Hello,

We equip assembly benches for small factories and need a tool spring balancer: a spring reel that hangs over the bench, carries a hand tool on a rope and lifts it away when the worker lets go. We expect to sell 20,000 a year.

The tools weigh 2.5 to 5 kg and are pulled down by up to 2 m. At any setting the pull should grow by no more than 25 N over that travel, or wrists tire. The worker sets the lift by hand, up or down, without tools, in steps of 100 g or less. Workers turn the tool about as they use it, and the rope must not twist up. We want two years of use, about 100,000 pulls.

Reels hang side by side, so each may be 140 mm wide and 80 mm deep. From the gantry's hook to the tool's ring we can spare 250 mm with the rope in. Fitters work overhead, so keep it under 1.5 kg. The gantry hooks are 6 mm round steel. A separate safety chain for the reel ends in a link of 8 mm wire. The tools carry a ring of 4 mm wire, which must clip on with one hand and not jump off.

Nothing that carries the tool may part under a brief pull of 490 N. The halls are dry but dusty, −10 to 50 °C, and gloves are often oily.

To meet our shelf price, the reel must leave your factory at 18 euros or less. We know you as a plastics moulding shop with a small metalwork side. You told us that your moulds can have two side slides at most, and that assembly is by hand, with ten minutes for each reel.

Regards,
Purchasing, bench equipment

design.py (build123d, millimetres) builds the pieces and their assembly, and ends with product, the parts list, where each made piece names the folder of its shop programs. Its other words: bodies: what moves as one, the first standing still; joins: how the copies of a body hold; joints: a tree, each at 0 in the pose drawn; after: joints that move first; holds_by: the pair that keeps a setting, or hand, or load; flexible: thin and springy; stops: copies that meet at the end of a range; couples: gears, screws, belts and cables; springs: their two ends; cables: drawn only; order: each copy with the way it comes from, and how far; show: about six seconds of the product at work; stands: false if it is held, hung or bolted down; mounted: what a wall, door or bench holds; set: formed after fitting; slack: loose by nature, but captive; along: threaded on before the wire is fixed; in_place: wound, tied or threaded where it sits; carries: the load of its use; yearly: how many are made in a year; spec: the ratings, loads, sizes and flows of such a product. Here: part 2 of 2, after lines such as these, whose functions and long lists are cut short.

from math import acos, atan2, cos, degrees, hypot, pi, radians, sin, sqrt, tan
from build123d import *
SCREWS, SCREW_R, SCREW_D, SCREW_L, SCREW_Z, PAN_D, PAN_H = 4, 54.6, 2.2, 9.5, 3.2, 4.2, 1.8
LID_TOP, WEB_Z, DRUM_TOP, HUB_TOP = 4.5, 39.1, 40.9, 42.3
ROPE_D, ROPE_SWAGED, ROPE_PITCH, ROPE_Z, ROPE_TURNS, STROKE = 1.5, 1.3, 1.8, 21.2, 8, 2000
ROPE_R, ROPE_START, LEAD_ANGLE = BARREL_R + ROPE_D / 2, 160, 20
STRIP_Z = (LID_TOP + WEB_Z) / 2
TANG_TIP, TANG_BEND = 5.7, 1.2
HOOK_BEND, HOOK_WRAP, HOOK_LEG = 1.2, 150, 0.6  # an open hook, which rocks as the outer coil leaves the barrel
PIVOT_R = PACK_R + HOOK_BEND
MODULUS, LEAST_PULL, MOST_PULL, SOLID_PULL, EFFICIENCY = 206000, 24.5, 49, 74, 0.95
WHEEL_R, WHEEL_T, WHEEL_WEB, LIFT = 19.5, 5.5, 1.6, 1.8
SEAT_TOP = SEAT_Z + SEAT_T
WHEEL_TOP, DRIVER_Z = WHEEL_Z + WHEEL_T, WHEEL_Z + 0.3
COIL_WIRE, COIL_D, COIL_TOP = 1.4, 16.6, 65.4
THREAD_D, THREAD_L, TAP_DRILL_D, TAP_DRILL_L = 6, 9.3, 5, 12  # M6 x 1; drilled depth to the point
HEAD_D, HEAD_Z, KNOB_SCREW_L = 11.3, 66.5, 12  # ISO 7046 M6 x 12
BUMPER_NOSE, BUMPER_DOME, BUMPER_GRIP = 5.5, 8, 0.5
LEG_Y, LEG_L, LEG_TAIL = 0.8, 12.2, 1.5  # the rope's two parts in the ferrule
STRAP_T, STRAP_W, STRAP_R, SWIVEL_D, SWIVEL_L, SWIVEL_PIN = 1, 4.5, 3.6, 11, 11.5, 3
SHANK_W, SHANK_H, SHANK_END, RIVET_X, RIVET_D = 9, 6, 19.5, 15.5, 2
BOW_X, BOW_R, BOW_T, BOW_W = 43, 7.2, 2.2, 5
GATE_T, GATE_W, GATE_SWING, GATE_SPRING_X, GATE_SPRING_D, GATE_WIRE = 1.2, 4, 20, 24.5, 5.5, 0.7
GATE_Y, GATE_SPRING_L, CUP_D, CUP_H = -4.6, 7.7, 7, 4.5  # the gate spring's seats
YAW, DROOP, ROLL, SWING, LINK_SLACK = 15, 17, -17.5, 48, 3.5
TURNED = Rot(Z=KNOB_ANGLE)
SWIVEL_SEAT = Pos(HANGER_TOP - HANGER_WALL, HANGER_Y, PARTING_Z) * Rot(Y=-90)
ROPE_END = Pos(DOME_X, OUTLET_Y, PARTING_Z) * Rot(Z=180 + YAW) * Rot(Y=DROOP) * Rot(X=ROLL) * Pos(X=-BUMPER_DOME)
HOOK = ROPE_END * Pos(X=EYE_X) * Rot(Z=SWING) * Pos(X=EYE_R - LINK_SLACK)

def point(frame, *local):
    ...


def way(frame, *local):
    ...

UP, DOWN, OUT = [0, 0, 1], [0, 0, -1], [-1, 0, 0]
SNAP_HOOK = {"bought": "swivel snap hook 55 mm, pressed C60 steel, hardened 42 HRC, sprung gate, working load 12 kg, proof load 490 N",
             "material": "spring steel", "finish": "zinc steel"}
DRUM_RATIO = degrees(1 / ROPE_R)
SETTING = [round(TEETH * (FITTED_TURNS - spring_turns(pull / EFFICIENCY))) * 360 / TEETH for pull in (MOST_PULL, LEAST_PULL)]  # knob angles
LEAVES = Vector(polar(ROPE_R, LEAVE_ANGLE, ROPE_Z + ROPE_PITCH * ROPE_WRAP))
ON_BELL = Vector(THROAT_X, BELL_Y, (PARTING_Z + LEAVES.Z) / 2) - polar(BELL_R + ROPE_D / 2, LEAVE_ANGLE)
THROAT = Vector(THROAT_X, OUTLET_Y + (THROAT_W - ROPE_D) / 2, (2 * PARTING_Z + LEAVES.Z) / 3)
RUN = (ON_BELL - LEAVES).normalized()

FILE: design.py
PROOF = 10 * MOST_PULL

product = {
    "name": "Tool spring balancer 2.5 to 5 kg, 2 m",
    "yearly": 20000,
    "pieces": {
        "Housing": {"folder": "housing", "material": "ABS", "finish": "#ece6ec plastic"},
        "Back cover": {"folder": "back_cover", "material": "ABS", "finish": "#ece6ec plastic"},
        "Knob": {"folder": "knob", "material": "PA6-GF30", "finish": "black plastic"},
        "Knob cap": {"folder": "knob_cap", "material": "PA6-GF30", "finish": "black plastic"},
        "Drum": {"folder": "drum", "material": "acetal (POM)", "finish": "white plastic"},
        "Drum lid": {"folder": "drum_lid", "material": "acetal (POM)", "finish": "white plastic"},
        "Rope guide": {"folder": "rope_guide", "material": "PA6", "finish": "black plastic"},
        "Bumper": {"folder": "bumper", "material": "rubber NBR", "finish": "black rubber"},
        "Shaft": {"folder": "shaft", "material": "free-cutting steel 11SMnPb30", "finish": "zinc steel"},
        "Lock wheel": {"folder": "lock_wheel", "material": "sintered steel", "finish": "blackened steel"},
        "Lock driver": {"folder": "lock_driver", "material": "sintered steel", "finish": "blackened steel"},
        "Lock seat": {"folder": "lock_seat", "material": "sintered steel", "finish": "blackened steel"},
        "Lock spring": {"folder": "lock_spring", "material": "spring steel", "finish": "blackened steel"},
        "Power spring": {"folder": "power_spring", "material": "spring steel", "finish": "steel", "flexible": True},
        "Hanger": {"folder": "hanger", "material": "bolt steel 23MnB4", "finish": "nickel"},
        "End eye": {"folder": "end_eye", "material": "brass C260", "finish": "nickel"},
        "Ferrule": {"folder": "ferrule", "material": "aluminium 5052-H32", "finish": "aluminium", "set": True},
        "Rope stop": {"folder": "rope_stop", "material": "brass C260", "finish": "brass", "set": True},
        "Rope": {"bought": "wire rope 1.5 mm 7x19, galvanised, 1.4 kN, 2.75 m", "material": "steel", "finish": "zinc steel", "grams": 24},
        "Rope loop": {"bought": "wire rope 1.5 mm 7x19, galvanised, 1.4 kN, outer end of the same length", "material": "steel", "finish": "zinc steel", "grams": 0.6},
        "Hook swivel": {**SNAP_HOOK, "grams": 2},
        "Hook body": {**SNAP_HOOK, "grams": 6},
        "Hook gate": {**SNAP_HOOK, "grams": 1.5},
        "Gate spring": {**SNAP_HOOK, "grams": 0.3},
        "Knob screw, thread lock": {"bought": "countersunk screw ISO 7046 M6 x 12, cross recess, pre-coated", "material": "steel", "finish": "nickel", "grams": 3,
                                    "threads": [{"male": True, "d": THREAD_D, "pitch": 1, "from": [0, 0, -3.3], "to": [0, 0, -KNOB_SCREW_L]}]},
        "Cover screw": {"bought": "TAPPING 2.2x9.5"},
        "Wheel screw": {"bought": "TAPPING 2.2x9.5"},
        "Hanger nut": {"bought": "ISO10511 M4"},
        "Hanger washer": {"bought": "shim ring 4 x 8 x 0.5, steel, DIN 988", "material": "steel strip, cold rolled", "finish": "steel", "grams": 0.15},
        "Hanger pin": {"bought": "slotted spring pin ISO 8752 1.5 x 8, heavy duty, 1.58 kN", "material": "spring steel", "finish": "blackened steel", "grams": 0.07,
                       "flexible": True},
        "Retaining ring": {"bought": "shaft circlip DIN 471 11 x 1, groove 10.5 x 1.1", "material": "spring steel", "finish": "blackened steel", "grams": 0.4,
                           "flexible": True},
        "Back washer": {"bought": "shim ring 8 x 14 x 0.5, steel, DIN 988", "material": "steel strip, cold rolled", "finish": "steel", "grams": 0.4},
        "Front washer": {"bought": "shim ring 12 x 18 x 0.5, steel, DIN 988", "material": "steel strip, cold rolled", "finish": "steel", "grams": 0.55},
    },
    "bodies": {
        "case": ["Housing-1"],
        "hanger": ["Hanger-1", "Hanger nut-1", "Hanger pin-1", "Hanger washer-1"],
        "shaft": ["Shaft-1", "Retaining ring-1", "Lock driver-1", "Knob cap-1", "Knob screw, thread lock-1"],
        "knob": ["Knob-1", "Lock wheel-1", "Wheel screw-1", "Wheel screw-2"],
        "drum": ["Drum-1", "Drum lid-1", "Power spring-1", "Rope-1", "Rope stop-1", "Front washer-1"],
        "rope end": ["Bumper-1", "Ferrule-1", "Rope loop-1", "End eye-1"],
        "swivel": ["Hook swivel-1"],
        "hook": ["Hook body-1", "Gate spring-1"],
        "gate": ["Hook gate-1"],
    },
    "joins": [
        ["Housing-1", "Lock seat-1", "overmould"], ["Rope guide-1", "Housing-1", "snap"], ["Drum lid-1", "Drum-1", "weld"],
        ["Rope-1", "Drum-1", "linked"], ["Rope stop-1", "Rope-1", "crimp"], ["Bumper-1", "Ferrule-1", "press"],
        ["Ferrule-1", "Rope loop-1", "crimp"], ["End eye-1", "Rope loop-1", "linked"], ["Hanger pin-1", "Hanger-1", "press"],
    ],
    "joints": [
        {"name": "hanger", "type": "hinge", "on": "case", "moves": "hanger", "at": point(SWIVEL_SEAT, 0, 0, 0), "axis": OUT},
        # Clockwise the knob ratchets without a pull; its range is the rated settings, 5 kg to 2.5 kg, and no stop ends it there
        {"name": "tension", "type": "hinge", "on": "case", "moves": "shaft", "at": [0, 0, SEAT_TOP], "axis": UP, "range": SETTING,
         "after": {"knob": LIFT}, "holds_by": ["Lock wheel-1", "Lock seat-1"]},
        {"name": "knob", "type": "slide", "on": "shaft", "moves": "knob", "at": [0, 0, WHEEL_TOP], "axis": UP, "range": [0, LIFT]},
        {"name": "drum", "type": "hinge", "on": "case", "moves": "drum", "at": [0, 0, WEB_Z], "axis": UP},
        # the rope's end hangs free on the rope; past the rated stroke the spare turns run off before its stop holds it
        {"name": "pull", "type": "slide", "on": "case", "moves": "rope end", "at": THROAT, "axis": OUT, "range": [0, STROKE], "slack": True},
        {"name": "link", "type": "ball", "on": "rope end", "moves": "swivel", "at": point(HOOK, LINK_SLACK, 0, 0), "axis": way(HOOK, 1, 0, 0), "slack": True},
        {"name": "swivel", "type": "hinge", "on": "swivel", "moves": "hook", "at": point(HOOK, SWIVEL_L, 0, 0), "axis": way(HOOK, 1, 0, 0)},
        {"name": "gate", "type": "hinge", "on": "hook", "moves": "gate", "at": point(HOOK, RIVET_X, 0, 0), "axis": way(HOOK, 0, 0, 1), "range": [0, GATE_SWING]},
    ],
    "stops": [
        {"joint": "knob", "at": 0, "between": ["Lock wheel-1", "Lock seat-1"]},
        {"joint": "knob", "at": LIFT, "between": ["Lock wheel-1", "Knob cap-1"]},
        {"joint": "pull", "at": 0, "between": ["Bumper-1", "Rope guide-1"]},
        {"joint": "gate", "at": 0, "between": ["Hook gate-1", "Hook body-1"]},
    ],
    "couples": [{"follows": "drum", "drive": "pull", "ratio": DRUM_RATIO, "cable": True}],
    "springs": [
        {"copy": "Lock spring-1", "from": ["knob", [0, 0, WHEEL_TOP]], "to": ["shaft", [0, 0, COIL_TOP]]},
        {"copy": "Power spring-1", "from": ["shaft", point(TURNED, TANG_TIP, -TANG_BEND, STRIP_Z)],
         "to": ["drum", point(TURNED, PIVOT_R, HOOK_BEND, STRIP_Z)]},
        {"copy": "Gate spring-1", "from": ["gate", point(HOOK, GATE_SPRING_X, GATE_Y, 0)], "to": ["hook", point(HOOK, GATE_SPRING_X, GATE_Y + GATE_SPRING_L, 0)]},
    ],
    "cables": [{"d": ROPE_D, "finish": "zinc steel", "through": [
        ["drum", LEAVES, RUN], ["case", LEAVES + RUN * 10, RUN], ["case", ON_BELL, RUN], ["case", THROAT, OUT],
        *[["rope end", point(ROPE_END, x, -LEG_Y, 0), way(ROPE_END, 1, 0, 0)] for x in (0, BUMPER_NOSE - LEG_TAIL)]]}],
    "order": [
        {"put": ["Lock seat-1"]},
        {"put": ["Housing-1"], "from": UP, "travel": 55},  # it is moulded round the seat
        {"put": ["Rope guide-1"], "from": OUT, "travel": 25},
        {"put": ["Hanger washer-1"], "from": DOWN, "travel": 35},
        {"put": ["Hanger nut-1"], "from": DOWN, "travel": 35},  # a thin fork holds it while the hanger is screwed in
        {"put": ["Hanger-1"], "from": [1, 0, 0], "travel": 20},
        {"put": ["Hanger pin-1"], "from": DOWN, "travel": 35},
        {"group": "reel", "steps": [
            {"put": ["Drum-1"]},
            {"put": ["Power spring-1"], "from": DOWN, "travel": 40},  # pressed in from its keeper band, greased
            {"put": ["Shaft-1"], "from": DOWN, "travel": 65},
            {"put": ["Drum lid-1"], "from": DOWN, "travel": 15},
            {"group": "line", "steps": [{"put": ["Rope-1"]}, {"put": ["Rope stop-1"], "from": way(TURNED, 1, 0, 0), "travel": 10}]},
            {"put": ["@line"], "in_place": "wound"},
            {"put": ["Front washer-1"], "from": UP, "travel": 25},
            {"put": ["Retaining ring-1"], "from": UP, "travel": 25},  # spread with pliers
        ]},
        {"put": ["@reel"], "from": DOWN, "travel": 65},
        {"put": ["Back washer-1"], "from": DOWN, "travel": 10},
        {"put": ["Back cover-1"], "from": DOWN, "travel": 15},
        {"put": [f"Cover screw-{n + 1}" for n in range(SCREWS)], "from": DOWN, "travel": 15},
        {"put": ["Lock driver-1"], "from": UP, "travel": 20},
        {"group": "handle", "steps": [
            {"put": ["Knob-1"]},
            {"put": ["Lock wheel-1"], "from": DOWN, "travel": 10},
            {"put": ["Wheel screw-1", "Wheel screw-2"], "from": DOWN, "travel": 15},
        ]},
        {"put": ["@handle"], "from": UP, "travel": 20},
        {"put": ["Lock spring-1"], "from": UP, "travel": 20},
        {"put": ["Knob cap-1"], "from": UP, "travel": 20},
        {"put": ["Knob screw, thread lock-1"], "from": UP, "travel": 20},
        # the rope is first led through guide and bumper, and the ferrule is swaged on it there
        {"group": "tackle", "steps": [
            {"put": ["Hook swivel-1", "Hook body-1", "Hook gate-1", "Gate spring-1"]},
            {"put": ["End eye-1"], "along": "Hook swivel-1"},
            {"put": ["Rope loop-1"], "in_place": "threaded"},
            {"put": ["Ferrule-1"], "from": way(ROPE_END, -1, 0, 0), "travel": 20},
            {"put": ["Bumper-1"], "from": way(ROPE_END, -1, 0, 0), "travel": 20},
        ]},
        {"put": ["@tackle"], "from": OUT, "travel": 30},
    ],
    "show": [
        {"move": {"gate": GATE_SWING}, "seconds": 0.4}, {"move": {"gate": 0}, "seconds": 0.3},
        {"move": {"pull": 200}, "seconds": 1.6}, {"move": {"pull": 0}, "seconds": 1.4},
        {"move": {"knob": LIFT}, "seconds": 0.4}, {"move": {"tension": 180}, "seconds": 1.5}, {"move": {"knob": 0}, "seconds": 0.4},
    ],
    "stands": False,
    "mounted": ["Hanger-1"],
    "carries": [{"on": ["Hook body-1"], "newtons": MOST_PULL, "way": OUT}],
    "spec": {
        "grams": 1320, "celsius": [-10, 50],
        "work": [{"drive": "drum", "by": "spring", "out": "pull", "travel": STROKE, "newtons": MOST_PULL}],
        "loads": [{"joint": "tension", "newton_metres": SOLID_PULL * ROPE_R / 1000},
                  {"on": "Hook body-1", "newtons": PROOF, "way": way(HOOK, 1, 0, 0), "at": point(HOOK, BOW_X + BOW_R - BOW_T / 2, 0, 0)},
                  {"on": "Housing-1", "newtons": PROOF, "way": OUT, "at": THROAT}],  # a brief proof pull, which comes in by drum and shaft
        "mates": [["Hanger-1", "suspension eye 7"], ["Housing-1", "safety chain hole 10"], ["Hook body-1", "tool hook 12"]],
    },
}
